Schools, clubs and self-taught beginners need a small robot car kit for Arduino lessons. They build it themselves and program it to drive until something is in the way, look to both sides and turn towards the freer one. Later they add circuits and modules of their own. We are a specialist maker selling through dealers, who want one box, no loose tools and few returns.

The car runs indoors on hard floors and short carpet, at 10 to 35 °C. Two cars must stand side by side in a school storage tray. The cells must be a kind that any shop sells. The controller must suit existing lessons and plug-on boards: UNO outline 68.6 x 53.3 mm, socket strips at 2.54 mm pitch and a USB-B lead. Added modules fix with 3 mm screws.

| Need | Target or limit |
|---|---|
| Yearly volume | 4,000 cars |
| Works cost | €32 at most, for a shop price near €80 |
| Size ready to drive, wires included | 260 long x 190 wide x 150 mm high at most |
| Mass without cells | 550 g at most |
| Supply | 9 V nominal |
| Running time | one 45-minute lesson on a set of cells |
| Speed on the level | at least 0.4 m/s, also on half-used cells |
| Ramp | 1 in 10, with 100 g of added modules |
| Finding a wall | from 0.1 to 2 m away, whatever its colour |
| Looking aside | at least 80° to each side of straight ahead |
| Push from above where cells are fitted and circuits are built | 20 N |
| Building by the user | two hours, with hand tools and no soldering |

---

**What the car has to carry and pull**

I plan for 484 g without cells, 1.4 N of cells and 100 g of modules: 0.73 kg, or 7.1 N. On a 1 in 10 ramp the slope takes 0.71 N. Rolling, at an assumed 5% of the weight, takes 0.36 N. On 68 mm wheels each motor then gives 1.07 x 0.034 / 2 = 0.018 N m.

The harder load is a thumb. With 20 N near one side, that wheel carries about 20 N including its share of the weight.

**Two driven wheels and a caster**

Four driven wheels would fit in 260 mm, but they double the motor current and add two gear motors to a €32 car. Two wheels steer by their speed difference, and a bought swivel caster carries the tail.

The 1:48 plastic gear motor gives 0.02 N m steadily and 0.08 N m stalled, so the ramp takes 0.9 of its steady rating. At 200 rpm, 68 mm wheels run at 0.71 m/s unloaded.

The axle is 34 mm up and the chassis plate's underside 45.75 mm. The caster is 35.75 mm tall, so 10 mm posts level the car.

One caster leaves the rear corners free. With the caster swung to the far side, the car's 6 N acts about 27 mm inside the line from wheel to caster and the middle of an outer cell lies 31 mm outside it, so some 5 N there would tip the car. A skid therefore hangs under each rear corner of the lower plate: a 40 mm post with a domed nylon screw as its foot, 3.35 mm off the floor. The line from wheel to skid passes 7 mm outside the middle of that cell. At the deck's edge beside the cells, at most 8 mm outside the line, 20 N gives 160 N mm against 6 x 55 = 330 N mm from the car's weight. The car rocks onto the skid and stays there.

At the foot of the ramp, with the caster swung forward, the skid lies 22.5 mm behind the caster's wheel and comes 2.25 mm nearer the floor, which leaves 1.1 mm.

**Why there are two decks**

In one row on a single plate, the cell holder (58 mm), driver (58 mm), controller (53 mm) and the space swept by the sensor head (63 mm) take 232 of the 260 mm before any gaps. That leaves no room for pupils' work. Side by side, the driver and controller alone need 109 mm of plate, which pushes the wheels and side plugs out towards the 190 mm limit. I put motors, driver and head on the lower plate, and cells, controller and breadboard on the upper one.

The decks stand 40 mm apart. The driver's 4 mm spacers, 1.6 mm board and 25 mm heat sink use 30.6 mm, and the leads pass above. Three posts cannot rock, and three screws from below hold the whole upper deck.

The upper deck ends 9 mm behind the turning head. The USB and supply sockets overhang its left edge, so their plugs clear the plate.

**Plates without a tool**

Moulded decks would need the largest tools in the kit, spread over only 4,000 cars a year. Steel sheet 1.5 mm thick would weigh about 410 g for both plates, most of the mass limit. Laser-cut acrylic can crack in a fall from a table, and its broken edges can cut a child. Milled polycarbonate bends where acrylic cracks, weighs about 140 g, needs no tool of its own and packs flat. It asks for flat parts, with the height between them made by posts.

The upper plate is 2.6 mm thick. Its worst push is at the controller's front outer corner, 50 mm outside the line between two posts: 20 x 50 = 1,000 N mm over 112 mm of plate, or 8 MPa. The lower plate is 4 mm, because the wheel loads twist it at the motor mounts. There 20 N x 39 mm = 780 N mm gives about 13 MPa, if 30 mm of plate less the screw holes carries it. Between a skid and the next long post, 20 N x 13 mm = 260 N mm gives 5 MPa over 20 mm of plate. Polycarbonate yields at around 60 MPa.

It bends about 1.4 times as far as acrylic. With 78 mm of plate from the two posts' line back to the third post, the push dips the controller's corner by 20 x 50² x 128 / (3 x 2,300 x 164) = 5.7 mm, and the tyre lies 22 mm below the deck there. Between the mounts, 50 mm apart, the lower plate lets a pressed wheel lean by 780 x 50 / (3 x 2,300 x 160) = 0.035 rad, or 2°, which brings the tyre no nearer the plate's edge.

**Holding the motors and wheels**

Each gearbox bolts to a tapped aluminium block under the plate. A bent bracket would need nuts, which a beginner has to hold while turning the bolts. The blocks are sawn from flat bar, and the screws that hold the drives have locking patches. A pressed wheel's 780 N mm gives about 12 MPa across a block's bolt hole, where the aluminium yields at about 275 MPa.

The wheels push onto the flats of the shafts, without a screw. Rims are moulded in ABS and tyres in natural rubber. At the hub's mouth the nylon shaft sees 20 N x 16 mm = 320 N mm. Its section modulus across the flats is 10.4 mm³, so the stress is 31 MPa, against about 45 MPa at yield for moist nylon. The notch where the flats begin has to be tested. This is the highest stress I worked out for a thumb's push.

**One sensor that turns**

Infrared reflection depends on the wall's colour, so I choose ultrasound. Three fixed sensors would need three boards and more pins. One sensor on a 9 g servo covers 90° to each side.

The servo stands upside down. Its horn is fixed to a base on the chassis and its case turns with the head. Two moulded cheeks clamp the case and seat the sensor, 81 mm above the floor, where it looks over the wheels.

A 30 g head at about 20 mm radius has an inertia of 1.2 x 10⁻⁵ kg m². Reaching 8 rad/s in 0.05 s takes 0.002 N m, against 0.04 N m rated.

**Nine volts that can start two motors**

A 9 V block is small, but it cannot feed motors that draw 1 A each when stalled. Six AA cells in series give 9 V. They lie flat in a PP tray 95 mm wide, on a 100 mm deck. Their weight behind the axle keeps the caster down: 1.4 N x 84 mm = 118 N mm, against 18 N mm from the head in front.

The L298 bridge drops about 2 V, and pulse width holds the motors to 6 V. At 0.5 A in all, the bridge makes 1 W, and its finned heat sink should run about 30 K above the air. Each motor has a resettable fuse for a jammed wheel, and one in the battery lead guards against shorts.

The servo's 5 V converter is separate from the processor's regulator, so its starts disturb the processor's supply less. The motor fuses and both 5 V supplies are specified, but aren't in the model yet.

**Leads, building and service**

The cell holder comes wired and tested, with its fuse and barrel plug, and the motors come with their leads soldered on, so the user solders nothing. Motor leads rise through two holes near the tail to screw terminals. Signal leads are push-on jumpers, and the sensor's ribbon has slack for the full turn.

The user fits the drives, caster, skids, driver and head to the lower plate, and then ties on the sensor. The upper deck is built on the bench. It lies beside the car while the supply leads are screwed down, then goes on with three screws. The wheels follow, then the signal leads at the sensor and the controller, and the barrel plug goes in last.

With its leads unplugged, the head comes off by two screws from below. Cells change without tools. The lower plate has 24 spare 3.4 mm holes for added modules' 3 mm screws, though some lie under the driver and the head.

**Check against the brief**

| Target | Verdict |
|---|---|
| 4,000 a year | Not shown: moulds are only for small pieces, but the milling hours for 8,000 plates have to be worked out |
| €32 works cost | Not costed. Served by untooled plates, sawn mounts, two motors and bought drives; the price of milling the plates from polycarbonate has to be worked out |
| 260 x 190 x 150 mm | Met: about 229 mm at the worst head angle with the caster trailing, 170 mm over the right tyre and left leads, 132 mm over the wire loops. Two side by side take 340 x 229 mm; the buyer has to confirm the storage tray's inside size |
| 550 g without cells | Met: 484 g, estimated |
| 9 V | Met: six 1.5 V AA cells, which any shop sells |
| 10 to 35 °C | To be tested: the heat sink reaches about 65 °C, and resettable fuses hold less current when warm |
| UNO outline, sockets, USB-B, plug-on boards | Outline and USB-B: met. Socket strips at 2.54 mm: missed so far, as the model has only pin rows; the controller's circuit layout must add them. Plug-on boards: missed while the car's leads are on, as their plugs stand 16.5 mm above the controller; taller socket strips must lift such a board over the plugs and their bent leads, at a height to be worked out within the 150 mm, and the driver's and servo's leads must go round the end of the front strip instead of across it |
| 45 minutes | To be tested; 0.7 A running uses 0.53 Ah |
| 0.4 m/s | Met by calculation on a hard floor: about 0.49 m/s with 1.1 V a cell under load; carpet to be tested |
| 1 in 10 ramp | Not shown: 0.018 of 0.02 N m leaves about a tenth, with rolling assumed at 5%. Rolling drag has to be measured; carpet and grip to be tested |
| Wall at 0.1 to 2 m | To be tested |
| 80° to each side | Met: 90° |
| 20 N from above | Met by calculation: the car rocks onto a skid when an outer cell is pressed, and stands. Decks, mounts and skids carry the push; the shafts' notch and the tray's floor are to be tested |
| Two hours, no soldering | No soldering: met. Time to be tested. Packing in one box, without loose tools, is still to be laid out |

These weak spots stay open:
- The tail rests on one caster, so the car rocks by about 3 mm at a rear corner before a skid takes a push on an outer cell or near the deck's sides. The skids' gap has to be tested on carpet and at the foot of the ramp.
- There is no switch. Taking out one cell stops the car. The buyer must be asked whether the battery lead needs a switch.
- The three-pin rows have no key, and the digital ground and signal rows are both black, so a lead can go on wrongly. The digital signal row must turn blue, like the analogue one, and the board must name each row.
- Without wheel encoders the car will drift from a straight line. How far has to be measured.
- The wheels hold by grip alone. Their pull-off force has to be tested.
- The sensor stands 9 mm ahead of the plate's nose and meets a wall first.
- The head rests on the servo's plain bearing and nylon horn. It is not meant for a 20 N push, so the sensor's leads go on with a finger under the board.

The model that follows still lacks the taller socket strips, with the driver's and servo's leads led round the end of the front one. This holds up its release, as plug-on boards are a need of the brief.

design.py (build123d, millimetres) builds the pieces and their assembly, and ends with product, the parts list, where each made piece names the folder of its shop programs. Its other words: bodies: what moves as one, the first standing still; joins: how the copies of a body hold; joints: a tree, each at 0 in the pose drawn; couples: gears, screws, belts and cables; rolls: how it runs on the floor; cables: drawn only; order: each copy with the way it comes from, and how far; show: about six seconds of the product at work; along: threaded on before the wire is fixed; carries: the load of its use; yearly: how many are made in a year; spec: the ratings, loads, sizes and flows of such a product; drives: what moves each axis; tools: tool points with their payload. Part 1 of 3:

FILE: design.py
"""Two-deck ultrasonic robot car. X runs forward from the wheel axle, Y to the left, Z up from the floor."""

import math
from functools import cache

from build123d import *


UP = (Align.CENTER, Align.CENTER, Align.MIN)
DOWN = (Align.CENTER, Align.CENTER, Align.MAX)
DRAFT, CORE_DRAFT = 1, 0.6  # of the mouldings, and of their cores and pins
ROOT_R = 0.5  # in the mouldings' inside corners
M3, M3_CLEAR, M3_CORE, M3_PITCH = 3, 3.2, 2.5, 0.5
PLATE_HOLE = 3.4  # ISO 273 medium for M3
COUNTERSINK_D, COUNTERSUNK_L = 6.3, 10  # ISO 7046 M3
NUT_H, HEX_AF = 2.4, 5.5  # ISO 4032 M3; the brass posts have the same hexagon

# Tyre
TYRE_D, TYRE_W, TYRE_WALL = 68, 26, 2.6
BEAD_GRIP = 1.8  # the beads are moulded this much under their seat
CROWN_DROP, SHOULDER_R = 1.2, 3
TREAD_BLOCKS, TREAD_DEPTH, TREAD_GAP = 28, 0.8, 1
TREAD_GROOVES = (2.2, 5, 8)  # to each side of the plain centre rib
SHOULDER_GAP = 1.5
AXLE_Z = TYRE_D / 2

# Rim
RIM_D, RIM_SEAT_D, RIM_BORE, FLANGE_T = 51.5, 48, 44, 1.5
DISH_D, DISH_LEDGE_D = 46, 41.5
SPOKES, SPOKE_TIP_W, SPOKE_TAPER, SPOKE_ROOT_R = 5, 5.6, 8, 4
SPOKE_TOP, SPOKE_T, SPOKE_EDGE_R, SPOKE_RIB_T, SPOKE_RIB_H = 24.5, 3, 0.6, 1.4, 6
WELL_D, WELL_DEPTH, CAP_D, LUG_D, LUG_CIRCLE = 18, 2, 9.4, 1.6, 12.6
HUB_D, HUB_OUT, HUB_CORE_D, SOCKET_DEPTH = 9.6, 3, 3.4, 7.8  # the socket seats on the end of the shaft, 1.8 clear of the bolts' heads
CRUSH_RIB_D, CRUSH = 0.8, 0.14  # four ribs bite the flats and the round sides of the shaft
WHEEL_Y = 51  # inner face
RIGHT_WHEEL_ANGLE, LEFT_WHEEL_ANGLE = 30, 40

# TT gear motor
BOX_W, BOX_T, BOX_NOSE, BOX_BACK, BOX_WALL, BOX_SEAM = 22.5, 18.8, 11.3, 26.3, 1.2, 11.4
NECK_L, NECK_T, HOOK_X = 12, 17.2, 33
SHAFT_D, SHAFT_FLATS, SHAFT_OUT = 5.4, 3.7, 9
BOLT_X, BOLT_PITCH = 20.5, 17.5
CASE_SCREWS = [(-23.6, -5.4), (-23.6, 5.4)]
CAN_D, CAN_FLATS, CAN_L, CAN_WALL, END_CAP_L, MOTOR_SHAFT_D = 20, 15, 21, 0.6, 4.5, 2  # size 130 motor
BRUSH_Y, CAP_LUG = 7.5, (3, 2)
MODULE = 0.5
PINION, CROWN, SECOND, THIRD, OUTPUT = 9, (24, 12), (36, 16), (32, 12), 36  # teeth, 1:48 in all
GEAR_PIN_X, GEAR_PIN_D = -MODULE * (THIRD[1] + OUTPUT) / 2, 2
MOTOR_END = -BOX_BACK - CAN_L - END_CAP_L

# Motor mount
MOUNT_W, MOUNT_T, MOUNT_H = 14, 6, 25
MOUNT_Y, MOUNT_SCREW_PITCH, MOUNT_THREAD, MOUNT_DRILL = 25, 8, 8, 10.5
MOUNT_BOLT_DEPTHS = (3, 3 + BOLT_PITCH)

# Lower plate
LOWER_T, NOSE_X, TAIL_X = 4, 79, -127
NOSE_R, WING_R, WING_CENTRE_Y, WING_TIP_X = 130, 32, 33, 46.5
WAIST_X, WAIST_Y, WAIST_R, TAIL_Y, TAIL_R = 38, 46, 12, 51.5, 11
LOWER_Z = AXLE_Z + sum(MOUNT_BOLT_DEPTHS) / 2
DECK_Z = LOWER_Z + LOWER_T
CABLE_HOLE, CABLE_HOLE_D = (23, -8.5), 17.5
LEAD_HOLE = (-93, 27)
SPARE_PAIRS = [(34, 28.5), (46, 40), (59.5, 39.5), (46, 8), (70, 4.5), (74.5, 8), (-86.5, 42), (-93.5, 37), (-101.5, 27), (-114, 20)]
SPARE_SINGLES = [(-19.5, -7), (-3, -16), (-46, 26.5), (-52, -31)]

# Upper plate and posts
UPPER_L, UPPER_W, UPPER_T, UPPER_X = 150, 100, 2.6, -53
LONG_POST, CASTER_POST, HEAD_POST, BOARD_POST = 40, 10, 12, 8
LONG_POSTS = [(1, 0), (-103, 42), (-103, -42)]
SKIDS = [(-116, 42), (-116, -42)]  # long posts under the lower plate, which catch the car when it tips
UPPER_Z = DECK_Z + LONG_POST
TOP_Z = UPPER_Z + UPPER_T

CASTER_X, CASTER_PLATE, CASTER_PITCH, CASTER_SHEET = -107.5, (38, 32), (30, 24), 1
CASTER_WHEEL_D, CASTER_WHEEL_W, CASTER_TRAIL, CASTER_AXLE_D, CASTER_ANGLE = 25, 12, 14, 4, -35
RACE_R, BALL_D, BALLS, KING_PIN_D = 9.5, 3, 18, 5
CASTER_Z = LOWER_Z - CASTER_POST
CASTER_DROP = CASTER_Z - CASTER_WHEEL_D / 2
CROWN_Z = -CASTER_SHEET - 1 - BALL_D  # top of the fork

# Pan base
PAN_X, PAN_ANGLE = 60, -90
BASE_W, BASE_T, BASE_CORNER_R, BASE_HOLE_PITCH = 35, 3, 3, 28
RING_D, RING_WALL, RING_H = 21.5, 1.5, 4.5
HORN_REACH, HORN_ARM_W, HORN_T, HORN_HUB_D, HORN_SCREW_R, HORN_SINK, HORN_WEB = 8.5, 4, 1.5, 7.2, 6.5, 1.2, 1.2
HORN_SCREW_D, HORN_PILOT, HORN_BOSS_D, HORN_BOSS_H = 1.5, 1.2, 3.6, 2.2
BASE_Z = DECK_Z + HEAD_POST
HORN_Z = BASE_Z + BASE_T - HORN_SINK

# 9 g servo: its ears lie on z = 0 and its output points to +z
SERVO_L, SERVO_W, SERVO_EARS, EAR_T, SERVO_AXIS = 22.8, 12.2, 32.3, 2.5, 6.1
SERVO_UP, SERVO_DOWN, COLLAR_D, COLLAR_H, SERVO_WALL = 6.8, 15.9, 11.6, 4, 0.8
SPLINE_D, SPLINE_TEETH, SPLINE_H = 4.8, 20, 3
SERVO_STAGES = ((9, 47), (10, 38), (8, 32), (7, 23))  # teeth, 1:261 in all
SERVO_PIN_X, SERVO_MOTOR_X, SERVO_DECK = -5.7, -11.3, 0.9
SERVO_MID = SERVO_AXIS - SERVO_L / 2
SERVO_SCREWS = [(SERVO_MID + a * 10.2, b * 4.9) for a in (-1, 1) for b in (-1, 1)]
SERVO_LEAD_Z = 4 - SERVO_DOWN
SPLINE_TOP = SERVO_UP + COLLAR_H + SPLINE_H
HEAD_Z = HORN_Z + HORN_WEB + SPLINE_TOP

# Cheeks, drawn from the side: X toward the sensor from the pan axis, Y up from the servo's ears, Z outward
CHEEK_FRONT, CHEEK_REAR, CHEEK_LOW, SHELF_TOP, CHEEK_WALL, CHEEK_GAP = 12.3, -23, -8, 2.5, 2, 0.25
ARM_IN, ARM_T, ARM_TOP, ARM_KNEE, SENSOR_SEAT, SENSOR_RISE = 14, 2.5, 23, 6.5, 14.5, 2
PIVOT, PIVOT_R = (20.5, 18.5), 4.5
WINDOW = [(8, 4.5), (8, 14), (1.5, 14), (-9, 4.5)]
GUSSETS, GUSSET_T = (-14, -5, 4), 1.2
CLAMP_SCREWS = [(9.2, -5.2), (-19.8, -5.2)]
CLAMP_SCREW_D, CLAMP_CLEAR, CLAMP_PILOT = 2.2, 2.4, 1.6
CHEEK_SIDE = SERVO_W / 2 + CHEEK_WALL

# Sensor board, HC-SR04
PCB_T, PITCH, HEADER_H, PIN_W, PIN_H, PLUG_H, SOCKET_W = 1.6, 2.54, 2.5, 0.64, 6, 14, 0.6
SENSOR_L, SENSOR_H, SENSOR_T, SENSOR_HOLES, SENSOR_HOLE_D = 45, 20, 1.2, (41.5, 16.5), 1.8
TRANSDUCER_D, TRANSDUCER_H, TRANSDUCER_PITCH, SENSOR_HEADER_Y = 16, 12, 26, 8
MESH_D, MESH_SINK, MESH_PITCH = 13, 1.2, 1.1
TIE_W, TIE_T = 2.5, 0.9

UNO_L, UNO_W, UNO_CORNER = 68.6, 53.3, (-54.2, 55)
UNO_HOLES = [(15.24, 50.8), (66.04, 7.62), (66.04, 35.56), (13.97, 2.54)]  # the last carries no post
UNO_Z = TOP_Z + BOARD_POST
JACK_AT, JACK_L, JACK_AXIS = (11.9, 8), 13.7, 6.5
USB_AT, USB_L, USB_W, USB_H, USB_SHEET = (10.2, 38.1), 16.4, 12, 10.9, 0.3  # from the middle of its back
USB_LUGS, USB_LUG_HOLE = [(USB_AT[0] - 6.2, USB_AT[1] + side * USB_W / 2) for side in (-1, 1)], 2.3
USB_MOUTH, USB_TONGUE, USB_DEPTH = (8.45, 7.78), (5.6, 3.18), 8.9  # USB 2.0 series B
CHIP_AT = (46.5, 17.8)
UNO_CAPACITORS = [(19.5, 6.5, 90), (26.9, 6.5, 90), (32.7, 40, 0), (56.5, 33.8, 0)]
ANALOGUE_X, ANALOGUE_PINS, ANALOGUE_Y = 48.3, 6, 5.9  # rows of signal, 5 V and ground
DIGITAL_X, DIGITAL_PINS, DIGITAL_Y = 40.6, 9, 38.8  # rows of ground, 5 V and signal

# Driver, in its own frame about its middle
DRIVER_L, DRIVER_W, DRIVER_X, DRIVER_HOLES, SPACER_H = 58, 56, -59, (49, 45), 4
DRIVER_Z = DECK_Z + SPACER_H
BRIDGE_X, BRIDGE_DEPTH, TAB_T, TAB_HOLE_Z = 8, 9.6, 1.6, 19  # Multiwatt 15, from its front row of pins
SINK_W, SINK_D, SINK_H, SINK_BASE, FIN_T, FINS = 23, 12, 25, 3.5, 1.4, (3, 6.9, 10.8)
SINK_PIN_D, SINK_PIN_L, SINK_PIN_DEPTH, SINK_PIN_PITCH, SINK_PIN_HOLE = 1.5, 9, 5.5, 18, 1.8
SINK_PIN_SEAT, SINK_PIN_KNURL = 1.6, 1.7
SINK_X = BRIDGE_X - BRIDGE_DEPTH
TERMINAL_X, TERMINAL_PITCH, MOTOR_TERMINAL_Y = -20.5, 5, 12.6
INPUT_X, INPUT_PINS = 24.5, 10
JUMPERS_AT, JUMPERS, REGULATOR_JUMPER_AT = (11.5, 23), 6, (17.5, -19)
DRIVER_CAPACITORS = [(-8, 15.3, 0), (-8, -15.3, 0)]

# Cell tray for six AA cells, 14.5 x 50.5 (IEC R6)
TRAY_L, TRAY_W, TRAY_H, TRAY_WALL, TRAY_X, TRAY_Y = 58, 95, 13.6, 1.3, -84.4, 2.5
CELLS, CELL_PITCH, CELL_Z = 6, 15.5, 8.6
DIVIDER_T, DIVIDER_HIGH, DIVIDER_LOW, DIVIDER_KNEES, DIVIDER_R = 0.8, 11, 5.5, (11, 22), 8
SIDE_H, LIP_TOP, LIP_LEAN, LIP_SPAN = 8, 12.2, 0.9, (7.5, 23.5)
FOOT_H, FOOT_D, BOSS_D, FEET = 2.8, 3, 8, (50, 60)  # the feet lift the tray over the posts' screws
RECESS_D, RECESS_DEPTH, LINK_WINDOW = 6.6, 0.4, (1.6, 5)
EYELET_D, EYELET_HEAD_D, EYELET_HEAD_H, ROLL_D, STRIP_T, STRIP_W = 3, 6, 0.9, 5.2, 0.3, 7
TERMINAL_HEAD_D, PETALS = 4.5, 6  # this head and its anvil pass the spring's bore of 5.2
SPRING_L, SPRING_WIRE, SPRING_TURNS, SPRING_RADII = 12.5, 0.6, 4, (4.2, 2.9)  # free; a cell presses it to about 4
PIP_D, PIP_H = 2.8, 0.8
LUG_W, LUG_BEND, LUG_L, LUG_LEAN, LUG_EYE = 3, 4.8, 6.2, 15, 1.4
LUG_SLOT, LUG_SLOT_OFF = (3, 4.4), 0.65
FUSE_L, FUSE_W, FUSE_T, FUSE_TAB = 21, 5.2, 0.8, (6, 4, 0.15)
FUSE_X, FUSE_PLAY, FUSE_RIB = -24, 0.2, 0.8
LINK_NOTCH = 1.3
LEAD_D = 1.5  # 22 AWG
TRAY_Z = TOP_Z + FOOT_H
CELL_YS = [((CELLS - 1) / 2 - k) * CELL_PITCH for k in range(CELLS)]  # from the left
FRONT, REAR = 1, -1
LINKS = [((FRONT, REAR)[cell % 2], cell) for cell in range(CELLS - 1)]  # at this wall, this cell's minus is linked to the next one's plus
PLUS, MINUS = (REAR, 0), (REAR, CELLS - 1)
LUG = Location((0, LUG_BEND, 0), (LUG_LEAN, 0, 0))

# Breadboard, 170 points
BREADBOARD, BREADBOARD_AT, BREADBOARD_HOLES = (46, 35, 9.5), (-23.5, -31.8), 35

# Hole patterns that the plates share with what they carry
MOUNT_SCREWS = [(-BOLT_X + a * MOUNT_SCREW_PITCH / 2, b * MOUNT_Y) for b in (-1, 1) for a in (-1, 1)]
CASTER_POSTS = [(CASTER_X + a * CASTER_PITCH[0] / 2, b * CASTER_PITCH[1] / 2) for a in (-1, 1) for b in (-1, 1)]
HEAD_POSTS = [(PAN_X + a * BASE_HOLE_PITCH / 2, a * BASE_HOLE_PITCH / 2) for a in (-1, 1)]
DRIVER_SCREWS = [(DRIVER_X + a * DRIVER_HOLES[0] / 2, a * DRIVER_HOLES[1] / 2) for a in (-1, 1)]
SINK_PINS = [(SINK_X - SINK_BASE / 2, side * SINK_PIN_PITCH / 2) for side in (-1, 1)]
BOARD_POSTS = [(UNO_CORNER[0] + v, UNO_CORNER[1] - u) for u, v in UNO_HOLES[:3]]
TRAY_SCREWS = [(TRAY_X, TRAY_Y + y) for y in (CELL_YS[0], CELL_YS[-1])]


def slope(degrees):
    return math.tan(math.radians(degrees))


def polar(radius, degrees):
    return radius * math.cos(math.radians(degrees)), radius * math.sin(math.radians(degrees))


# ---------------------------------------------------------------- Chassis


def make_lower_plate():
    nose_centre = Vector(NOSE_X - NOSE_R, 0)
    bearing = math.degrees(math.asin(WING_CENTRE_Y / (NOSE_R - WING_R)))
    wing_centre = nose_centre + polar(NOSE_R - WING_R, bearing)
    blend = nose_centre + polar(NOSE_R, bearing)
    tip = Vector(WING_TIP_X, WING_CENTRE_Y + math.sqrt(WING_R**2 - (WING_TIP_X - wing_centre.X) ** 2))
    with BuildPart() as plate:
        with BuildSketch() as outline:
            with BuildLine():
                RadiusArc((NOSE_X, 0), blend, -NOSE_R)
                RadiusArc(blend, tip, -WING_R)
                Polyline(tip, (WAIST_X, WAIST_Y), (TAIL_X, TAIL_Y), (TAIL_X, 0))
                mirror(about=Plane.XZ)
            make_face()
            fillet([v for v in outline.vertices() if abs(v.X - WAIST_X) < 0.01], WAIST_R)
            fillet([v for v in outline.vertices() if abs(v.X - TAIL_X) < 0.01 and abs(v.Y) > 1], TAIL_R)
        extrude(amount=LOWER_T)
        with Locations(*LONG_POSTS, *SKIDS, *MOUNT_SCREWS, *CASTER_POSTS, *HEAD_POSTS, *DRIVER_SCREWS):
            Hole(PLATE_HOLE / 2)
        with Locations(*SPARE_SINGLES, *[(x, side * y) for x, y in [LEAD_HOLE, *SPARE_PAIRS] for side in (-1, 1)]):
            Hole(PLATE_HOLE / 2)  # for the motor leads and for further modules
        with Locations(CABLE_HOLE):
            Hole(CABLE_HOLE_D / 2)
    return plate.part


def make_upper_plate():
    with BuildPart() as plate:
        with BuildSketch():
            with Locations((UPPER_X, 0)):
                RectangleRounded(UPPER_L, UPPER_W, 1)
        extrude(amount=UPPER_T)
        with Locations(*LONG_POSTS, *BOARD_POSTS, *TRAY_SCREWS):
            Hole(PLATE_HOLE / 2)
    return plate.part


def make_motor_mount():
    """Hangs from z = 0, where it meets the lower plate."""
    with BuildPart() as mount:
        Box(MOUNT_W, MOUNT_T, MOUNT_H, align=DOWN)
        with GridLocations(MOUNT_SCREW_PITCH, 1, 2, 1):
            Cylinder(M3_CORE / 2, MOUNT_DRILL, align=DOWN, mode=Mode.SUBTRACT)
            Cylinder(M3 / 2, MOUNT_THREAD, align=DOWN, mode=Mode.SUBTRACT)
        with Locations(*[Location((0, 0, -depth), (90, 0, 0)) for depth in MOUNT_BOLT_DEPTHS]):
            Hole(M3 / 2)  # tapped for the TT gear motor's two bolts
    return mount.part


# ---------------------------------------------------------------- Wheel


def flatted(diameter, flats):
    """The section of the TT gear motor's shaft."""
    with BuildSketch(mode=Mode.PRIVATE) as section:
        Circle(diameter / 2)
        Rectangle(flats, diameter, mode=Mode.INTERSECT)
    return section.sketch


def make_rim():
    """The inner face lies on z = 0."""
    outer, seat, under = RIM_D / 2, RIM_SEAT_D / 2, SPOKE_TOP - SPOKE_T
    root = FLANGE_T + (outer - seat) * slope(2 * DRAFT)
    floor = SPOKE_TOP - WELL_DEPTH
    tip_x = DISH_D / 2
    notch_r = (SPOKE_TIP_W / 2 + tip_x * slope(SPOKE_TAPER)) / (polar(1, 180 / SPOKES)[1] + polar(1, 180 / SPOKES)[0] * slope(SPOKE_TAPER))
    star = []
    for k in range(SPOKES):
        star += [Vector(tip_x, side * SPOKE_TIP_W / 2).rotate(Axis.Z, k * 360 / SPOKES) for side in (-1, 1)]
        star.append(Vector(polar(notch_r, (k + 0.5) * 360 / SPOKES)))
    with BuildPart() as rim:
        with BuildSketch(Plane.XZ) as barrel:  # with its flanges and the dished outer face
            Polygon((RIM_BORE / 2, 0), (outer, 0), (outer, FLANGE_T), (seat, root), (seat, TYRE_W - root), (outer, TYRE_W - FLANGE_T), (outer, TYRE_W),
                    (DISH_D / 2, TYRE_W), (RIM_BORE / 2 + 0.3, under + 1.6), (DISH_LEDGE_D / 2 + 0.1, under + 1), (DISH_LEDGE_D / 2, under),
                    (RIM_BORE / 2 - under * slope(DRAFT), under), align=None)
            fillet([v for v in barrel.vertices() if abs(v.X - seat) < 0.01], ROOT_R)
        revolve(axis=Axis.Z)
        with BuildPart() as spokes:
            with BuildSketch(Plane.XY.offset(under)) as outline:
                Polygon(*star, align=None)
                fillet(outline.vertices().sort_by_distance((0, 0, 0))[:SPOKES], SPOKE_ROOT_R)
            extrude(amount=SPOKE_T)
            draft(spokes.faces().filter_by(Plane.XY, reverse=True), Plane.XY.offset(under), 2 * DRAFT)
            fillet(spokes.edges().group_by(Axis.Z)[-1], SPOKE_EDGE_R)
        with BuildSketch(Plane.XY.offset(under)):  # a rib under each spoke
            with PolarLocations((seat - 1.5 + HUB_CORE_D) / 2, SPOKES):
                Rectangle(seat - 1.5 - HUB_CORE_D, SPOKE_RIB_T)
        extrude(amount=-SPOKE_RIB_H, taper=DRAFT)
        with BuildSketch(Plane.XZ) as hub:  # with the back of the centre well
            Polygon((0, -HUB_OUT), (HUB_D / 2, -HUB_OUT), (HUB_D / 2 + under * slope(DRAFT), under - 1.2), (WELL_D / 2 - 1, under - 1.2), (WELL_D / 2, under), (0, under), align=None)
            fillet(hub.vertices().sort_by_distance((HUB_D / 2, under - 1.2, 0))[0], 2 * ROOT_R)
        revolve(axis=Axis.Z)
        with Locations((0, 0, floor)):
            Cone(WELL_D / 2 - 1.4, WELL_D / 2, WELL_DEPTH, align=UP, mode=Mode.SUBTRACT)
            Cone(CAP_D / 2 + 0.2, CAP_D / 2 - 0.2, WELL_DEPTH - 0.2, align=UP)
            with PolarLocations(LUG_CIRCLE / 2, SPOKES, start_angle=180 / SPOKES):
                Cone(LUG_D / 2, LUG_D / 2 - 0.15, 1.1, align=UP)
        with Locations((0, 0, -HUB_OUT)):
            Cone(HUB_CORE_D / 2, HUB_CORE_D / 2 - (under + HUB_OUT) * slope(CORE_DRAFT), under + HUB_OUT, align=UP, mode=Mode.SUBTRACT)
        for depth in (0, SOCKET_DEPTH):  # socket for the TT shaft, 5.4 with flats of 3.7
            play = 2 * (SOCKET_DEPTH - depth) * slope(CORE_DRAFT) + 0.04
            with BuildSketch(Plane.XY.offset(depth - HUB_OUT)):
                add(flatted(SHAFT_D + play, SHAFT_FLATS + play))
        loft(mode=Mode.SUBTRACT)
        chamfer(rim.faces().sort_by(Axis.Z)[0].inner_wires()[0].edges(), 0.4)
        with Locations((0, 0, SOCKET_DEPTH - HUB_OUT + 0.2)):
            for across, angle in ((SHAFT_FLATS, 0), (SHAFT_D, 90)):
                with PolarLocations((across + CRUSH_RIB_D) / 2 - CRUSH, 2, start_angle=angle):
                    Cone(CRUSH_RIB_D / 2 - SOCKET_DEPTH * slope(CORE_DRAFT), CRUSH_RIB_D / 2, SOCKET_DEPTH - 1, align=DOWN)
    return rim.part


def crown(z):
    """The tyre's radius at z from its middle."""
    return TYRE_D / 2 - CROWN_DROP * (2 * z / TYRE_W) ** 2


def tyre_hollow():
    """The air room inside the tyre, with the bore between its beads."""
    seat, bead = RIM_SEAT_D / 2, TYRE_W / 2 - FLANGE_T - TYRE_WALL
    with BuildSketch(Plane.XZ, mode=Mode.PRIVATE) as section:
        Polygon((0, -bead), (seat + 2, -bead), (TYRE_D / 2 - CROWN_DROP - TYRE_WALL + 0.4, 1.2 - bead), (TYRE_D / 2 - TYRE_WALL - 0.2, 0),
                (TYRE_D / 2 - CROWN_DROP - TYRE_WALL + 0.4, bead - 1.2), (seat + 2, bead), (0, bead), align=None)
    return Solid.revolve(section.sketch.face(), 360, Axis.Z)


def cross_groove(start, end, gap):
    """Across the tread from z = start to end; one that reaches the side runs on round the shoulder."""
    floor = [(crown(z) - TREAD_DEPTH + 0.1, z) for z in (start, end)]
    shoulder = end == TYRE_W / 2
    if shoulder:
        floor[1:] = [(crown(end) - TREAD_DEPTH + 0.2, end - SHOULDER_R + 0.6), (crown(end) - SHOULDER_R, end + 0.1)]
    with BuildPart(mode=Mode.PRIVATE) as groove:
        with BuildSketch(Plane.XZ) as section:
            Polygon(*floor[::-1], (TYRE_D / 2 + 1, start), (TYRE_D / 2 + 1, floor[-1][1]), align=None)
            if shoulder:
                fillet(section.vertices().sort_by_distance((*floor[1], 0))[0], SHOULDER_R)
        extrude(amount=gap / 2, both=True)
    return groove.part


def make_tyre():
    """A hollow shell about z = 0, whose beads sit between the rim's flanges."""
    half, step, seat = TYRE_W / 2, 360 / TREAD_BLOCKS, (RIM_SEAT_D - BEAD_GRIP) / 2
    bead = half - FLANGE_T - 0.05
    with BuildPart() as tyre:
        with BuildSketch(Plane.XZ) as section:
            with BuildLine():
                ThreePointArc((crown(half), -half), (crown(0), 0), (crown(half), half))
                Polyline((crown(half), half), (RIM_D / 2 + 0.2, half), (RIM_D / 2, bead), (seat, bead), (seat, -bead), (RIM_D / 2, -bead), (RIM_D / 2 + 0.2, -half), (crown(half), -half))
            make_face()
            fillet([v for v in section.vertices() if v.X > RIM_D / 2 + 1], SHOULDER_R)
            fillet(section.vertices().group_by(Axis.X)[0], ROOT_R)
            with Locations(*[(crown(z), side * z) for side in (-1, 1) for z in TREAD_GROOVES]):
                Rectangle(2 * TREAD_DEPTH, TREAD_GAP, mode=Mode.SUBTRACT)
        revolve(axis=Axis.Z)
        add(tyre_hollow(), mode=Mode.SUBTRACT)
        for row, gap, turn in ((TREAD_GROOVES[::2], TREAD_GAP, 0), ((TREAD_GROOVES[2], half), SHOULDER_GAP, step / 3)):
            groove = cross_groove(*row, gap)  # those of the shoulders stand between those of the inner rows
            for side, cut in ((1, groove), (-1, groove.mirror(Plane.XY))):
                with PolarLocations(0, TREAD_BLOCKS, start_angle=side * step / 4 + turn):
                    add(cut, mode=Mode.SUBTRACT)
    return tyre.part


# ---------------------------------------------------------------- Pan bracket


def cross(reach, width):
    with BuildSketch(mode=Mode.PRIVATE) as arms:
        SlotOverall(2 * reach, width)
        SlotOverall(2 * reach, width, rotation=90)
    return arms.sketch


def make_pan_base():
    with BuildPart() as base:
        with BuildSketch():
            RectangleRounded(BASE_W, BASE_W, BASE_CORNER_R)
        extrude(amount=BASE_T, taper=2 * DRAFT)
        with Locations((0, 0, BASE_T)):  # ring round the servo's collar
            Cone(RING_D / 2, RING_D / 2 - RING_H * slope(DRAFT), RING_H, align=UP)
            Cone(RING_D / 2 - RING_WALL, RING_D / 2 - RING_WALL + RING_H * slope(DRAFT), RING_H, align=UP, mode=Mode.SUBTRACT)
        fillet([edge for edge in base.edges().filter_by_position(Axis.Z, BASE_T, BASE_T + 0.1) if edge.is_closed], ROOT_R)
        with BuildSketch(Plane.XY.offset(BASE_T)):  # the pocket keys the servo's cross horn
            add(cross(HORN_REACH + 0.15, HORN_ARM_W + 0.3))
            Circle(HORN_HUB_D / 2 + 0.2)
        extrude(amount=-HORN_SINK, mode=Mode.SUBTRACT)
        with GridLocations(BASE_HOLE_PITCH, BASE_HOLE_PITCH, 2, 2):
            Hole(M3_CLEAR / 2)
        with PolarLocations(HORN_SCREW_R, 2):
            Cone(HORN_BOSS_D / 2 - 0.1, HORN_BOSS_D / 2, HORN_BOSS_H, align=DOWN)
            Hole(HORN_PILOT / 2)
        Hole(2.4)  # the head of the centre screw
    return base.part


def cheek_relief():
    """The room under a cheek's shelf, less its gussets."""
    shelf, depth = SHELF_TOP - CHEEK_WALL, ARM_IN + ARM_T - CHEEK_SIDE
    with BuildPart(mode=Mode.PRIVATE) as relief:
        with BuildSketch(Plane.YZ) as section:
            Polygon((shelf, CHEEK_SIDE), (shelf + depth * slope(DRAFT), CHEEK_SIDE + depth), (2 * CHEEK_LOW, CHEEK_SIDE + depth), (2 * CHEEK_LOW, CHEEK_SIDE), align=None)
            fillet(section.vertices().sort_by_distance((shelf, CHEEK_SIDE, 0))[0], ROOT_R)
        extrude(amount=-2 * CHEEK_REAR, both=True)
        for x in GUSSETS:
            with BuildSketch(Plane.XY.offset(CHEEK_SIDE)):
                with Locations((x, shelf + 1)):
                    Rectangle(GUSSET_T, 14)
            with BuildSketch(Plane.XY.offset(ARM_IN + 1)):
                with Locations((x, shelf + 1)):
                    Rectangle(GUSSET_T - 0.25, 2)
            loft(mode=Mode.SUBTRACT)
    return relief.part


@cache
def cheek_blank():
    """What both cheeks share: the half clamp round the servo, the shelf and the arm."""
    middle, length, height = ((CHEEK_FRONT + CHEEK_REAR) / 2, (SHELF_TOP + CHEEK_LOW) / 2), CHEEK_FRONT - CHEEK_REAR, SHELF_TOP - CHEEK_LOW
    grow = (ARM_IN - CHEEK_GAP) * slope(DRAFT)
    with BuildPart(mode=Mode.PRIVATE) as cheek:
        for z, more in ((CHEEK_GAP, 0), (ARM_IN, 2 * grow)):
            with BuildSketch(Plane.XY.offset(z)):
                with Locations(middle):
                    Rectangle(length + more, height + more)
        loft()
        with BuildSketch(Plane.XY.offset(ARM_IN)) as arm:
            rear, low = CHEEK_REAR - grow, SHELF_TOP - CHEEK_WALL
            Polygon((rear, low), (CHEEK_FRONT + grow, low), (CHEEK_FRONT + grow, SENSOR_RISE + 4), (SENSOR_SEAT, SENSOR_RISE + 5.5), (SENSOR_SEAT, PIVOT[1] - PIVOT_R),
                    (PIVOT[0], PIVOT[1] - PIVOT_R), (PIVOT[0], ARM_TOP), (ARM_KNEE, ARM_TOP), (rear, SHELF_TOP + grow), align=None)
            fillet(arm.vertices().sort_by_distance((ARM_KNEE, ARM_TOP, 0))[0], 5)
            fillet(arm.vertices().sort_by_distance((SENSOR_SEAT, PIVOT[1] - PIVOT_R, 0))[0], 2)
            with Locations(PIVOT):
                Circle(PIVOT_R)
        extrude(amount=ARM_T)
        with BuildSketch(Plane.YZ.offset(CHEEK_REAR + 2)):  # root of the arm on the shelf
            with Locations((SHELF_TOP + grow + ROOT_R, ARM_IN - ROOT_R)):
                Rectangle(2 * ROOT_R, 2 * ROOT_R, align=(Align.MAX, Align.MIN))
                Circle(ROOT_R, mode=Mode.SUBTRACT)
        extrude(amount=length - 3)
        with BuildSketch(Plane.XY.offset(ARM_IN)) as window:
            Polygon(*WINDOW, align=None)
            fillet(window.vertices(), 1)
        extrude(amount=ARM_T, mode=Mode.SUBTRACT)
        with Locations((SENSOR_SEAT, SENSOR_RISE - 5.7, CHEEK_SIDE)):  # lower seat of the sensor board
            Box(3, 4, CHEEK_WALL, align=(Align.MAX, Align.CENTER, Align.MAX))
        add(cheek_relief(), mode=Mode.SUBTRACT)
        for y, wide, high in ((middle[1], SERVO_L + 0.4, 2 * height), (-EAR_T / 2, SERVO_EARS + 0.4, EAR_T + 0.3)):  # seats of the 9 g servo's case and ears
            with BuildSketch(Plane.XY.offset(SERVO_W / 2)):
                with Locations((SERVO_MID, y)):
                    Rectangle(wide, high)
            extrude(amount=-SERVO_W / 2, taper=-CORE_DRAFT, mode=Mode.SUBTRACT)
    return cheek.part


def clamp_holes(diameter):
    with BuildPart(mode=Mode.PRIVATE) as holes:
        with Locations(*CLAMP_SCREWS):
            Cone(diameter / 2 + CHEEK_SIDE * slope(CORE_DRAFT), diameter / 2, CHEEK_SIDE, align=UP)
    return holes.part


def make_left_cheek():
    """Carries the pivot of the tilt stage that this car goes without."""
    with BuildPart() as cheek:
        add(cheek_blank())
        with Locations((*PIVOT, ARM_IN + ARM_T)):
            Cone(3.3, 3.2, 1, align=UP)
            Cone(2.3, 2.2, 2.8, align=UP)
        with Locations((*PIVOT, ARM_IN)):
            Cone(1.3, 1, ARM_T + 1.2, align=UP, mode=Mode.SUBTRACT)  # cored
        add(clamp_holes(CLAMP_CLEAR), mode=Mode.SUBTRACT)
        mirror(about=Plane.YZ, mode=Mode.REPLACE)
    return cheek.part


def make_right_cheek():
    """Carries the pocket for that stage's single horn."""
    with BuildPart() as cheek:
        add(cheek_blank())
        with BuildSketch(Plane.XY.offset(ARM_IN + ARM_T)):
            SlotCenterPoint((PIVOT[0] - 6, PIVOT[1]), PIVOT, 2 * PIVOT_R - 0.6)
        extrude(amount=2.5, taper=2 * DRAFT)
        with BuildSketch(Plane.XY.offset(ARM_IN + ARM_T + 2.5)):
            SlotCenterPoint((PIVOT[0] - 6, PIVOT[1]), PIVOT, 2 * PIVOT_R - 3.4)
        extrude(amount=-2.5, taper=2 * DRAFT, mode=Mode.SUBTRACT)
        with Locations(PIVOT):
            Hole(2.3)
        add(clamp_holes(CLAMP_PILOT), mode=Mode.SUBTRACT)
    return cheek.part


# ---------------------------------------------------------------- Cell tray


def lip_section(y, thick):
    """From the floor up a side wall at y and in along its lip, and thick further in."""
    knee = y - SIDE_H * slope(DRAFT)
    with BuildSketch(Plane.YZ, mode=Mode.PRIVATE) as section:
        with BuildLine():
            Line((y, 0), (knee, SIDE_H))
            RadiusArc((knee, SIDE_H), (knee - LIP_LEAN, LIP_TOP), -9)
            Polyline((knee - LIP_LEAN, LIP_TOP), (y - thick, LIP_TOP), (y - thick, 0), (y, 0))
        make_face()
    return section.sketch


def lip_windows():
    """The room under the four lips, which reaches down through the floor."""
    inner = TRAY_W / 2 - TRAY_WALL
    edge = inner - SIDE_H * slope(DRAFT) - LIP_LEAN
    with BuildPart(mode=Mode.PRIVATE) as windows:
        for z, more in ((0, LIP_TOP * slope(DRAFT)), (LIP_TOP, 0)):
            with BuildSketch(Plane.XY.offset(z)):
                with Locations((sum(LIP_SPAN) / 2, edge + 1.4)):
                    Rectangle(LIP_SPAN[1] - LIP_SPAN[0] + 1 + 2 * more, 5.8 + 2 * more)
        loft()
        extrude(lip_section(inner, 6), amount=TRAY_L, both=True, mode=Mode.INTERSECT)
        mirror(about=Plane.XZ)
        mirror(about=Plane.YZ)
    return windows.part


def wall_openings():
    """In the end walls: a recessed hole at each end of each cell, and a window behind each link."""
    through = TRAY_WALL + 0.05
    with BuildPart(mode=Mode.PRIVATE) as openings:
        with Locations(*[Location((wall * TRAY_L / 2, y, CELL_Z), (0, 90 * wall, 0)) for wall in (FRONT, REAR) for y in CELL_YS]):
            Cylinder(EYELET_D / 2 + 0.05, through, align=DOWN)
            Cone(RECESS_D / 2 - 0.1, RECESS_D / 2, RECESS_DEPTH, align=DOWN)
        with Locations(*[Location((wall * TRAY_L / 2, CELL_YS[cell] - CELL_PITCH / 2, CELL_Z + 0.7), (0, 90 * wall, 0)) for wall, cell in LINKS]):
            Box(*LINK_WINDOW[::-1], through, align=DOWN)
    return openings.part


def make_cell_tray():
    half, inner = TRAY_L / 2, TRAY_L / 2 - TRAY_WALL
    lean = TRAY_H * slope(DRAFT / 2)
    with BuildPart() as tray:
        with BuildSketch(Plane.YZ) as end:  # the end walls' outline
            Trapezoid(TRAY_W, TRAY_H, 90 - DRAFT, align=(Align.CENTER, Align.MIN))
            fillet(end.vertices().group_by(Axis.Y)[-1], 4)
        extrude(amount=half, both=True)
        with BuildSketch(Plane.XZ):  # between the end walls the sides are low
            Polygon((-inner, SIDE_H), (inner, SIDE_H), (inner + lean, TRAY_H), (-inner - lean, TRAY_H), align=None)
        extrude(amount=TRAY_W, both=True, mode=Mode.SUBTRACT)
        with BuildSketch(Plane.XY.offset(SIDE_H)):
            Rectangle(2 * inner, TRAY_W - 2 * TRAY_WALL - 2 * SIDE_H * slope(DRAFT))
        extrude(amount=TRAY_WALL - SIDE_H, taper=CORE_DRAFT, mode=Mode.SUBTRACT)
        fillet(tray.edges().filter_by_position(Axis.Z, TRAY_WALL - 0.1, TRAY_WALL + 0.1).filter_by(Axis.Z, reverse=True).filter_by(lambda edge: edge.length > SIDE_H * 2), ROOT_R)
        with BuildPart(mode=Mode.PRIVATE) as lips:  # they lean over the outer cells
            with BuildSketch(Plane.XZ):
                with Locations((sum(LIP_SPAN) / 2, SIDE_H)):
                    Trapezoid(LIP_SPAN[1] - LIP_SPAN[0], LIP_TOP - SIDE_H, 90 - 3 * DRAFT, align=(Align.CENTER, Align.MIN))
            extrude(amount=-TRAY_W)
            extrude(lip_section(TRAY_W / 2, 5), amount=TRAY_L, both=True, mode=Mode.INTERSECT)
            extrude(lip_section(TRAY_W / 2 - TRAY_WALL, 6), amount=TRAY_L, both=True, mode=Mode.SUBTRACT)
            mirror(about=Plane.XZ)
            mirror(about=Plane.YZ)
        add(lips.part)
        add(lip_windows(), mode=Mode.SUBTRACT)
        with BuildPart(mode=Mode.PRIVATE) as divider:
            with BuildSketch(Plane.YZ):
                Trapezoid(DIVIDER_T + 2 * DIVIDER_HIGH * slope(CORE_DRAFT), DIVIDER_HIGH, 90 - CORE_DRAFT, align=(Align.CENTER, Align.MIN))
            extrude(amount=half - TRAY_WALL / 2, both=True)
            with BuildSketch(Plane.XZ) as dip:
                edge = [(DIVIDER_KNEES[0], DIVIDER_LOW), (DIVIDER_KNEES[1], DIVIDER_HIGH), (half, DIVIDER_HIGH), (half, TRAY_H)]
                Polygon(*edge, *[(-x, z) for x, z in edge[::-1]], align=None)
                fillet([v for v in dip.vertices() if abs(v.X) < inner], DIVIDER_R)
                notch = CELL_Z - 2  # the links between cells pass here
                for way in (-1, 1):
                    Polygon(*[(way * x, z) for x, z in ((inner - LINK_NOTCH, notch), (half, notch), (half, TRAY_H), (inner - LINK_NOTCH - lean * 2, TRAY_H))][::way], align=None)
            extrude(amount=2, both=True, mode=Mode.SUBTRACT)
        with GridLocations(1, CELL_PITCH, 1, CELLS - 1):
            add(divider.part)
        fillet([edge for edge in tray.edges().filter_by(Axis.X).filter_by_position(Axis.Z, TRAY_WALL - 0.1, TRAY_WALL + 0.1) if edge.length > half], ROOT_R)
        with GridLocations(*FEET, 2, 2):
            Cone(FOOT_D / 2 - 0.1, FOOT_D / 2, FOOT_H, align=DOWN)
        with Locations((0, CELL_YS[0]), (0, CELL_YS[-1])):
            Cone(BOSS_D / 2 - 1, BOSS_D / 2, FOOT_H, align=DOWN)
            with Locations((0, 0, TRAY_WALL)):
                CounterSinkHole(M3_CLEAR / 2, COUNTERSINK_D / 2, counter_sink_angle=90)
        with BuildSketch():  # this pocket shuts the fuse in against the deck, and its tabs pass under the rim
            with Locations((FUSE_X, 0)):
                for grow, mode in ((FUSE_PLAY + FUSE_RIB, Mode.ADD), (FUSE_PLAY, Mode.SUBTRACT)):
                    Rectangle(FUSE_W + 2 * grow, FUSE_L - 2 * FUSE_TAB[0] + 2 * grow, mode=mode)
        extrude(amount=FUSE_TAB[2] + FUSE_PLAY - FOOT_H, taper=DRAFT)
        with BuildSketch():  # the two solder lugs and their leads pass down through the floor
            with Locations(*[(wall * (inner - LUG_SLOT_OFF - LUG_SLOT[0] / 2), CELL_YS[cell]) for wall, cell in (PLUS, MINUS)]):
                RectangleRounded(*LUG_SLOT, ROOT_R)
        extrude(amount=TRAY_WALL + ROOT_R, taper=-DRAFT, mode=Mode.SUBTRACT)
        add(wall_openings(), mode=Mode.SUBTRACT)
    return tray.part


# ---------------------------------------------------------------- Boards and heat sink


def make_controller_board():
    with BuildPart() as board:
        with BuildSketch():
            RectangleRounded(UNO_L, UNO_W, 1, align=Align.MIN)
        extrude(amount=PCB_T)
        with Locations(*UNO_HOLES):
            Hole(M3_CLEAR / 2)
        with Locations(*USB_LUGS):
            Hole(USB_LUG_HOLE / 2)
        with BuildSketch():  # for the jack's three blades
            with Locations(JACK_AT):
                with Locations((0, 0), (-6, 0), Location((-3, -4.7), 90)):
                    SlotOverall(3, 1, rotation=90)
        extrude(amount=PCB_T, mode=Mode.SUBTRACT)
    return board.part


def make_driver_board():
    with BuildPart() as board:
        with BuildSketch():
            RectangleRounded(DRIVER_L, DRIVER_W, 2)
        extrude(amount=PCB_T)
        with GridLocations(*DRIVER_HOLES, 2, 2):
            Hole(M3_CLEAR / 2)
        with Locations(*SINK_PINS):
            Hole(SINK_PIN_HOLE / 2)  # plated
    return board.part


def make_sensor_board():
    with BuildPart() as board:
        Box(SENSOR_L, SENSOR_H, SENSOR_T, align=UP)
        with GridLocations(*SENSOR_HOLES, 2, 2):
            Hole(SENSOR_HOLE_D / 2)
    return board.part


def make_heat_sink():
    """Its face for the bridge lies on x = 0, with the fins toward -x."""
    with BuildPart() as sink:
        with BuildSketch() as profile:
            Rectangle(SINK_BASE, SINK_W, align=(Align.MAX, Align.CENTER))
            with Locations(*[(0, side * y) for y in FINS for side in (-1, 1)]):
                Rectangle(SINK_D, FIN_T, align=(Align.MAX, Align.CENTER))
            fillet([v for v in profile.vertices() if v.X < -1], 0.5)
        extrude(amount=SINK_H)
        with Locations(Location((0, 0, TAB_HOLE_Z), (0, 90, 0))):
            Hole(M3 / 2, SINK_BASE)
        with Locations(*[(x - SINK_X, y) for x, y in SINK_PINS]):  # for the two solder pins
            Cylinder(SINK_PIN_SEAT / 2, SINK_PIN_DEPTH + 1, align=UP, mode=Mode.SUBTRACT)
    return sink.part


# ---------------------------------------------------------------- Bought: TT gear motor
# Its inner side lies on z = 0, the wheel's shaft is the z axis, and the motor lies at -x.


def toothed(teeth, module, tooth_at=0):
    """The outline of a moulded spur gear with a tooth at that angle, with backlash."""
    pitch = module * teeth / 2
    base = pitch * math.cos(math.radians(20))

    def half_tooth(radius):
        pressure = math.acos(min(base / radius, 1))
        return math.degrees((math.pi / 2 - 0.25) / teeth + slope(20) - math.radians(20) - math.tan(pressure) + pressure)

    flank = [(r, half_tooth(r)) for r in (pitch - 1.25 * module, max(base, pitch - 0.3 * module), pitch + 0.85 * module)]
    tooth = [(r, -a) for r, a in flank] + flank[::-1]
    with BuildSketch(mode=Mode.PRIVATE) as outline:
        Polygon(*[polar(r, tooth_at + k * 360 / teeth + a) for k in range(teeth) for r, a in tooth], align=None)
    return outline.sketch


def stepped_gear(bore, *steps):
    """Each step: teeth, module, the angle of a tooth, from z, to z."""
    with BuildPart(mode=Mode.PRIVATE) as gear:
        for teeth, module, tooth_at, low, high in steps:
            with BuildSketch(Plane.XY.offset(low)):
                add(toothed(teeth, module, tooth_at))
            extrude(amount=high - low)
        if bore:
            Hole(bore / 2)
    return gear.part


def across_motor(x):
    """The plane square to the motor's axis at x."""
    return Plane((x, 0, BOX_T / 2), (0, 1, 0), (1, 0, 0))


def can_section(grow=0):
    with BuildSketch(mode=Mode.PRIVATE) as section:
        Circle(CAN_D / 2 + grow)
        Rectangle(2 * CAN_D, CAN_FLATS + 2 * grow, mode=Mode.INTERSECT)
    return section.sketch


@cache
def gearbox_housing():
    bolts = [(-BOLT_X, side * BOLT_PITCH / 2) for side in (-1, 1)]
    with BuildPart(mode=Mode.PRIVATE) as box:
        for inset, mode in ((0, Mode.ADD), (BOX_WALL, Mode.SUBTRACT)):
            with BuildSketch(Plane.XY.offset(inset)) as outline:
                with Locations(((BOX_NOSE - BOX_BACK) / 2, 0)):
                    Rectangle(BOX_NOSE + BOX_BACK - 2 * inset, BOX_W - 2 * inset)
                fillet(outline.vertices().group_by(Axis.X)[-1], 5 - inset)
                if inset:
                    with Locations(*bolts, *CASE_SCREWS):
                        Circle(2.4, mode=Mode.SUBTRACT)
            extrude(amount=BOX_T - 2 * inset, mode=mode)
        with BuildSketch(across_motor(-BOX_BACK)):  # the neck that seats the motor
            add(can_section((NECK_T - CAN_FLATS) / 2))
            add(can_section(), mode=Mode.SUBTRACT)
        extrude(amount=-NECK_L)
        with BuildSketch(across_motor(-BOX_BACK)):
            Circle(3.05)
        extrude(amount=BOX_WALL + 0.5, mode=Mode.SUBTRACT)
        with Locations(*[(-HOOK_X, 0, (BOX_T + side * (NECK_T + 1.6)) / 2) for side in (-1, 1)]):
            Box(2, 4.5, 1.6)  # hooks for the strap
        with Locations((BOX_NOSE + 2.5, 0, BOX_T / 2)):
            Box(5, 5, 2.6)  # nose tab
            Cylinder(1.4, 2.6, mode=Mode.SUBTRACT)
        with Locations((0, 0, BOX_T)):
            Cylinder(3.8, 0.6, align=UP)
        with Locations((GEAR_PIN_X, 0, BOX_T)):
            Cylinder(2, 1.8, align=UP)  # locating peg
        with Locations((GEAR_PIN_X, 0, BOX_T / 2)):
            Cylinder(GEAR_PIN_D / 2, BOX_T - 1, mode=Mode.SUBTRACT)
        with Locations(*bolts):
            Hole(M3_CLEAR / 2)
        Hole(SHAFT_D / 2 + 0.1)
        with Locations(*[(x, y, BOX_T) for x, y in CASE_SCREWS]):
            CounterBoreHole(1, 2, 1.8, 14)
    return box.part


def gearbox_half(keep):
    with BuildPart() as shell:
        add(gearbox_housing())
        split(bisect_by=Plane.XY.offset(BOX_SEAM), keep=keep)
    return shell.part


def make_gearbox_shell():
    return gearbox_half(Keep.BOTTOM)


def make_gearbox_lid():
    return gearbox_half(Keep.TOP)


def make_gear_pin():
    with BuildPart() as pin:
        with Locations((GEAR_PIN_X, 0, BOX_T / 2)):
            Cylinder(GEAR_PIN_D / 2, BOX_T - 1)
    return pin.part


def make_crown_gear():
    radius, pitch_z = MODULE * CROWN[0] / 2, (BOX_T - MODULE * PINION) / 2
    with BuildPart() as gear:
        add(stepped_gear(0, (CROWN[1], MODULE, 0, 1.3, 5.3)))
        with Locations((0, 0, 5.3)):
            Cylinder(radius + 1, 1.1, align=UP)
            Cylinder(2, 7.2, align=UP)
        with BuildSketch(Plane.XY.offset(6.4)):
            with PolarLocations(radius + 0.4, CROWN[0], start_angle=180 / CROWN[0]):
                Rectangle(1.2, 0.7)
        extrude(amount=pitch_z + 0.8 * MODULE - 6.4, taper=12)
        Hole(GEAR_PIN_D / 2 + 0.05)
    return gear.part


def make_second_gear():
    """Runs loose on the output shaft."""
    with BuildPart() as gear:
        add(stepped_gear(SHAFT_D + 0.1, (SECOND[0], MODULE, 180 / SECOND[0], 1.3, 4.6), (SECOND[1], MODULE, 0, 4.6, 14.8)))
    return gear.part


def make_third_gear():
    with BuildPart() as gear:
        add(stepped_gear(GEAR_PIN_D + 0.1, (THIRD[0], MODULE, 180 / THIRD[0], 12.6, 14.6), (THIRD[1], MODULE, 0, 14.6, 17.5)))
    return gear.part


def make_output_shaft():
    with BuildPart() as shaft:
        add(stepped_gear(0, (OUTPUT, MODULE, 180 / OUTPUT, 14.9, 17.5)))
        Cylinder(SHAFT_D / 2, BOX_T + 1, align=UP)
        with BuildSketch(Plane.XY.offset(-SHAFT_OUT)):
            add(flatted(SHAFT_D, SHAFT_FLATS))
        extrude(amount=BOX_T + 2 * SHAFT_OUT)
    return shaft.part


def cap_lugs():
    """They key the end cap in a notch in each flat of the can."""
    with BuildPart(mode=Mode.PRIVATE) as lugs:
        with Locations(across_motor(-BOX_BACK - CAN_L)):
            with GridLocations(1, CAN_FLATS - CAN_WALL, 1, 2):
                Box(CAP_LUG[0], CAN_WALL, CAP_LUG[1], align=UP)
    return lugs.part


def make_motor_can():
    with BuildPart() as can:
        for start, grow, mode in ((0, 0, Mode.ADD), (CAN_WALL, -CAN_WALL, Mode.SUBTRACT)):
            with BuildSketch(across_motor(-BOX_BACK - start)):
                add(can_section(grow))
            extrude(amount=start - CAN_L, mode=mode)
        with Locations(across_motor(-BOX_BACK)):  # front bush
            Cylinder(3, 1.5, align=UP)
            Hole(MOTOR_SHAFT_D / 2 + 0.03, 2)
            Cylinder(MOTOR_SHAFT_D / 2 + 0.03, 2, align=UP, mode=Mode.SUBTRACT)
        add(cap_lugs(), mode=Mode.SUBTRACT)
    return can.part


def make_motor_magnet():
    with BuildPart() as magnet:
        with BuildSketch(across_motor(-BOX_BACK - 3)):
            Circle(CAN_D / 2 - CAN_WALL)
            Circle(6.7, mode=Mode.SUBTRACT)
            Rectangle(CAN_D, 11, align=(Align.MIN, Align.CENTER), mode=Mode.INTERSECT)
        extrude(amount=-12)
    return magnet.part


def make_motor_rotor():
    """Shaft, three-slot core and commutator."""
    with BuildPart() as rotor:
        with BuildSketch(across_motor(-BOX_BACK - 4.5)):
            Circle(6.3)
            Circle(5.3, mode=Mode.SUBTRACT)
            with PolarLocations(6, 3, start_angle=60):
                Rectangle(3, 1.8, mode=Mode.SUBTRACT)
            with PolarLocations(2.9, 3):
                Rectangle(5.8, 1.8)
            Circle(2)
        extrude(amount=-9)
        with Locations(across_motor(MOTOR_END - 1)):
            Cylinder(MOTOR_SHAFT_D / 2, 9.2 - BOX_BACK - MOTOR_END + 1, align=UP)
        with Locations(across_motor(MOTOR_END + 1.3)):
            Cylinder(1.8, 5, align=UP)
    return rotor.part


def make_motor_winding():
    with BuildPart() as coils:
        with Locations(across_motor(-BOX_BACK - 9)):
            with PolarLocations(3.3, 3):
                Box(2.4, 5, 12.4)
                Box(2.4, 1.8, 9, mode=Mode.SUBTRACT)
    return coils.part


def make_motor_pinion():
    with BuildPart() as pinion:
        with BuildSketch(across_motor(5.6 - BOX_BACK)):
            add(toothed(PINION, MODULE, -90))
            Circle(MOTOR_SHAFT_D / 2, mode=Mode.SUBTRACT)
        extrude(amount=3.4)
    return pinion.part


def make_motor_brush():
    """A bronze leaf on the commutator, which ends outside in its solder tab."""
    with BuildPart() as brush:
        with Locations(across_motor(MOTOR_END + 2.6)):
            with Locations((BRUSH_Y / 2 - 0.5, 1.95, 0)):
                Box(BRUSH_Y + 1, 0.2, 1.6)
            with Locations((BRUSH_Y, 0.5, -1.9)):
                Box(0.4, 3.1, 5.4)
    return brush.part

def make_motor_end_cap():
    with BuildPart() as cap:
        for start, grow, mode in ((0, 0, Mode.ADD), (1.2, -1, Mode.SUBTRACT)):
            with BuildSketch(across_motor(MOTOR_END + start)):
                add(can_section(grow))
            extrude(amount=END_CAP_L - start, mode=mode)
        with Locations(across_motor(MOTOR_END)):
            Cylinder(5, 1.5, align=DOWN)  # rear bush
            Cylinder(MOTOR_SHAFT_D / 2 + 0.03, 2.4, mode=Mode.SUBTRACT)
            with PolarLocations(BRUSH_Y, 2):
                with Locations((0, 0.5, 0)):
                    Box(0.4, 3.1, 2.4, mode=Mode.SUBTRACT)
        add(cap_lugs())
    return cap.part


def make_motor_strap():
    front, back, thick = 4.5 - HOOK_X, MOTOR_END - 1.5, 0.9
    with BuildPart() as strap:
        with BuildSketch(Plane.XZ):
            for grow, mode in ((thick, Mode.ADD), (0, Mode.SUBTRACT)):
                with Locations((back - grow, BOX_T / 2)):
                    RectangleRounded(2 * (front - back), NECK_T + 2 * grow, 2 + grow, align=(Align.MIN, Align.CENTER), mode=mode)
        extrude(amount=5, both=True)
        split(bisect_by=Plane.YZ.offset(front), keep=Keep.BOTTOM)
        with Locations((-HOOK_X + 1, 0, BOX_T / 2)):
            Box(4, 4.9, 2 * BOX_T, align=(Align.MAX, Align.CENTER, Align.CENTER), mode=Mode.SUBTRACT)
    return strap.part


# ---------------------------------------------------------------- Bought: 9 g servo


def servo_module(stage):
    return 2 * (SERVO_PIN_X - SERVO_MOTOR_X if stage == 0 else -SERVO_PIN_X) / sum(SERVO_STAGES[stage])


def make_servo_case():
    with BuildPart() as case:
        with BuildSketch():
            with Locations((SERVO_MID, 0)):
                RectangleRounded(SERVO_EARS, SERVO_W, 0.6)
                with GridLocations(27.8, 1, 2, 1):
                    Circle(1.1, mode=Mode.SUBTRACT)
        extrude(amount=EAR_T)
        for inset, mode in ((0, Mode.ADD), (SERVO_WALL, Mode.SUBTRACT)):
            with BuildSketch(Plane.XY.offset(inset - SERVO_DOWN)):
                with Locations((SERVO_MID, 0)):
                    RectangleRounded(SERVO_L - 2 * inset, SERVO_W - 2 * inset, 0.6)
                if inset:
                    with Locations(*SERVO_SCREWS):
                        Circle(1.1, mode=Mode.SUBTRACT)
            extrude(amount=SERVO_UP + SERVO_DOWN - 2 * inset, mode=mode)
            with BuildSketch(Plane.XY.offset(SERVO_UP - inset)):
                Circle(COLLAR_D / 2 - inset)
                with Locations((SERVO_PIN_X, 0)):
                    Circle(3 - inset)
            extrude(amount=COLLAR_H, mode=mode)
        with Locations((SERVO_MID, 0, SERVO_DECK)):  # the deck between gears and electrics
            Box(SERVO_L - SERVO_WALL, SERVO_W - SERVO_WALL, SERVO_WALL, align=UP)
        for x, low, high, diameter in ((0, SERVO_DECK, SERVO_UP, 1.6), (0, SERVO_UP, SPLINE_TOP, SPLINE_D + 0.1), (SERVO_PIN_X, SERVO_DECK + 0.2, SERVO_UP + COLLAR_H - 0.3, 1), (SERVO_MOTOR_X, SERVO_DECK, 2, 3)):
            with Locations((x, 0, low)):
                Cylinder(diameter / 2, high - low, align=UP, mode=Mode.SUBTRACT)
        with Locations(*[Location((x, y, -SERVO_DOWN), (180, 0, 0)) for x, y in SERVO_SCREWS]):
            CounterBoreHole(0.5, 0.9, 0.6, 20.6)
        with Locations((SERVO_AXIS, 0, SERVO_LEAD_Z)):
            Box(3, 4, 1.6, mode=Mode.SUBTRACT)  # the lead leaves here
    return case.part


def make_servo_screw():
    with BuildPart() as screw:
        Cylinder(0.9, 0.6, align=UP)
        Cylinder(0.5, 20, align=UP)
        Box(1.3, 0.3, 0.6, mode=Mode.SUBTRACT)
        Box(0.3, 1.3, 0.6, mode=Mode.SUBTRACT)
    return screw.part


def make_servo_motor():
    with BuildPart() as motor:
        with Locations((SERVO_MOTOR_X, 0, SERVO_DECK)):
            Cylinder(4, 13, align=DOWN)
            Cylinder(0.55, 8, align=DOWN, mode=Mode.SUBTRACT)
    return motor.part


def make_servo_pinion():
    with BuildPart() as pinion:
        add(stepped_gear(0, (SERVO_STAGES[0][0], servo_module(0), 0, 1.5, 2.9)))
        with Locations((0, 0, 1.5)):
            Cylinder(0.5, 8.5, align=DOWN)
    return pinion.part


def servo_gear(stage, levels):
    """The wheel that this stage drives, with the next stage's pinion; they lie on the pin and on the output's axis in turn."""
    wheel, pinion = SERVO_STAGES[stage][1], SERVO_STAGES[stage + 1][0]
    driven_from, drives_to = ((180, 0), (180, 180), (0, 0))[stage]
    with BuildPart() as gear:
        add(stepped_gear(1.6 if stage % 2 else 1.1, (wheel, servo_module(stage), driven_from + 180 / wheel, *levels[:2]), (pinion, servo_module(stage + 1), drives_to, *levels[1:])))
    return gear.part


def make_servo_first_gear():
    return servo_gear(0, (1.8, 2.7, 4.2))


def make_servo_second_gear():
    return servo_gear(1, (3, 4, 6.1))


def make_servo_third_gear():
    return servo_gear(2, (4.3, 5.7, 9.8))


def spline(grow=0):
    with BuildSketch(mode=Mode.PRIVATE) as section:
        Polygon(*[polar(SPLINE_D / 2 - 0.25 * (k % 2) + grow, k * 180 / SPLINE_TEETH) for k in range(2 * SPLINE_TEETH)], align=None)
    return section.sketch


def make_servo_output():
    """Last gear, spline and the potentiometer's shaft."""
    teeth = SERVO_STAGES[3][1]
    with BuildPart() as output:
        add(stepped_gear(0, (teeth, servo_module(3), 180 + 180 / teeth, 6.2, 9.8)))
        with Locations((0, 0, 9.8)):
            Cylinder(SPLINE_D / 2, 1.3, align=UP)
            Cylinder(0.75, 12, align=DOWN)
        with BuildSketch(Plane.XY.offset(SPLINE_TOP)):
            add(spline())
        extrude(amount=-SPLINE_H)
        with Locations((0, 0, SPLINE_TOP)):
            Hole(0.8, 5.5)
    return output.part


def make_servo_pin():
    with BuildPart() as pin:
        with Locations((SERVO_PIN_X, 0, SERVO_DECK + 0.2)):
            Cylinder(0.5, SERVO_UP + COLLAR_H - SERVO_DECK - 0.5, align=UP)
    return pin.part


def make_servo_potentiometer():
    with BuildPart() as pot:
        with Locations((0, 0, SERVO_DECK)):
            Cylinder(4.7, 4.5, align=DOWN)
            Cylinder(0.8, 3.3, align=DOWN, mode=Mode.SUBTRACT)
            with Locations(*[(3, y, 0) for y in (-2, 0, 2)]):
                Cylinder(0.3, 10, align=DOWN)
    return pot.part


def make_servo_board():
    with BuildPart() as board:
        with Locations((-1.3, 0, SERVO_DECK - 10)):
            Box(10, 9.6, 0.8, align=DOWN)
            Box(4.9, 3.9, 1.5, align=UP)
    return board.part


def make_servo_horn():
    """Its arms lie on z = 0; they are trimmed to fit the base, and their holes opened for the screws."""
    with BuildPart() as horn:
        with BuildSketch():
            add(cross(HORN_REACH, HORN_ARM_W))
            with PolarLocations(HORN_SCREW_R, 4):
                Circle(HORN_SCREW_D / 2 + 0.1, mode=Mode.SUBTRACT)
        extrude(amount=HORN_T)
        Cylinder(HORN_HUB_D / 2, HORN_WEB + SPLINE_H - 0.4, align=UP)
        with BuildSketch(Plane.XY.offset(HORN_WEB)):
            add(spline(-0.02))
        extrude(amount=SPLINE_H, mode=Mode.SUBTRACT)
        Hole(1.1)
    return horn.part
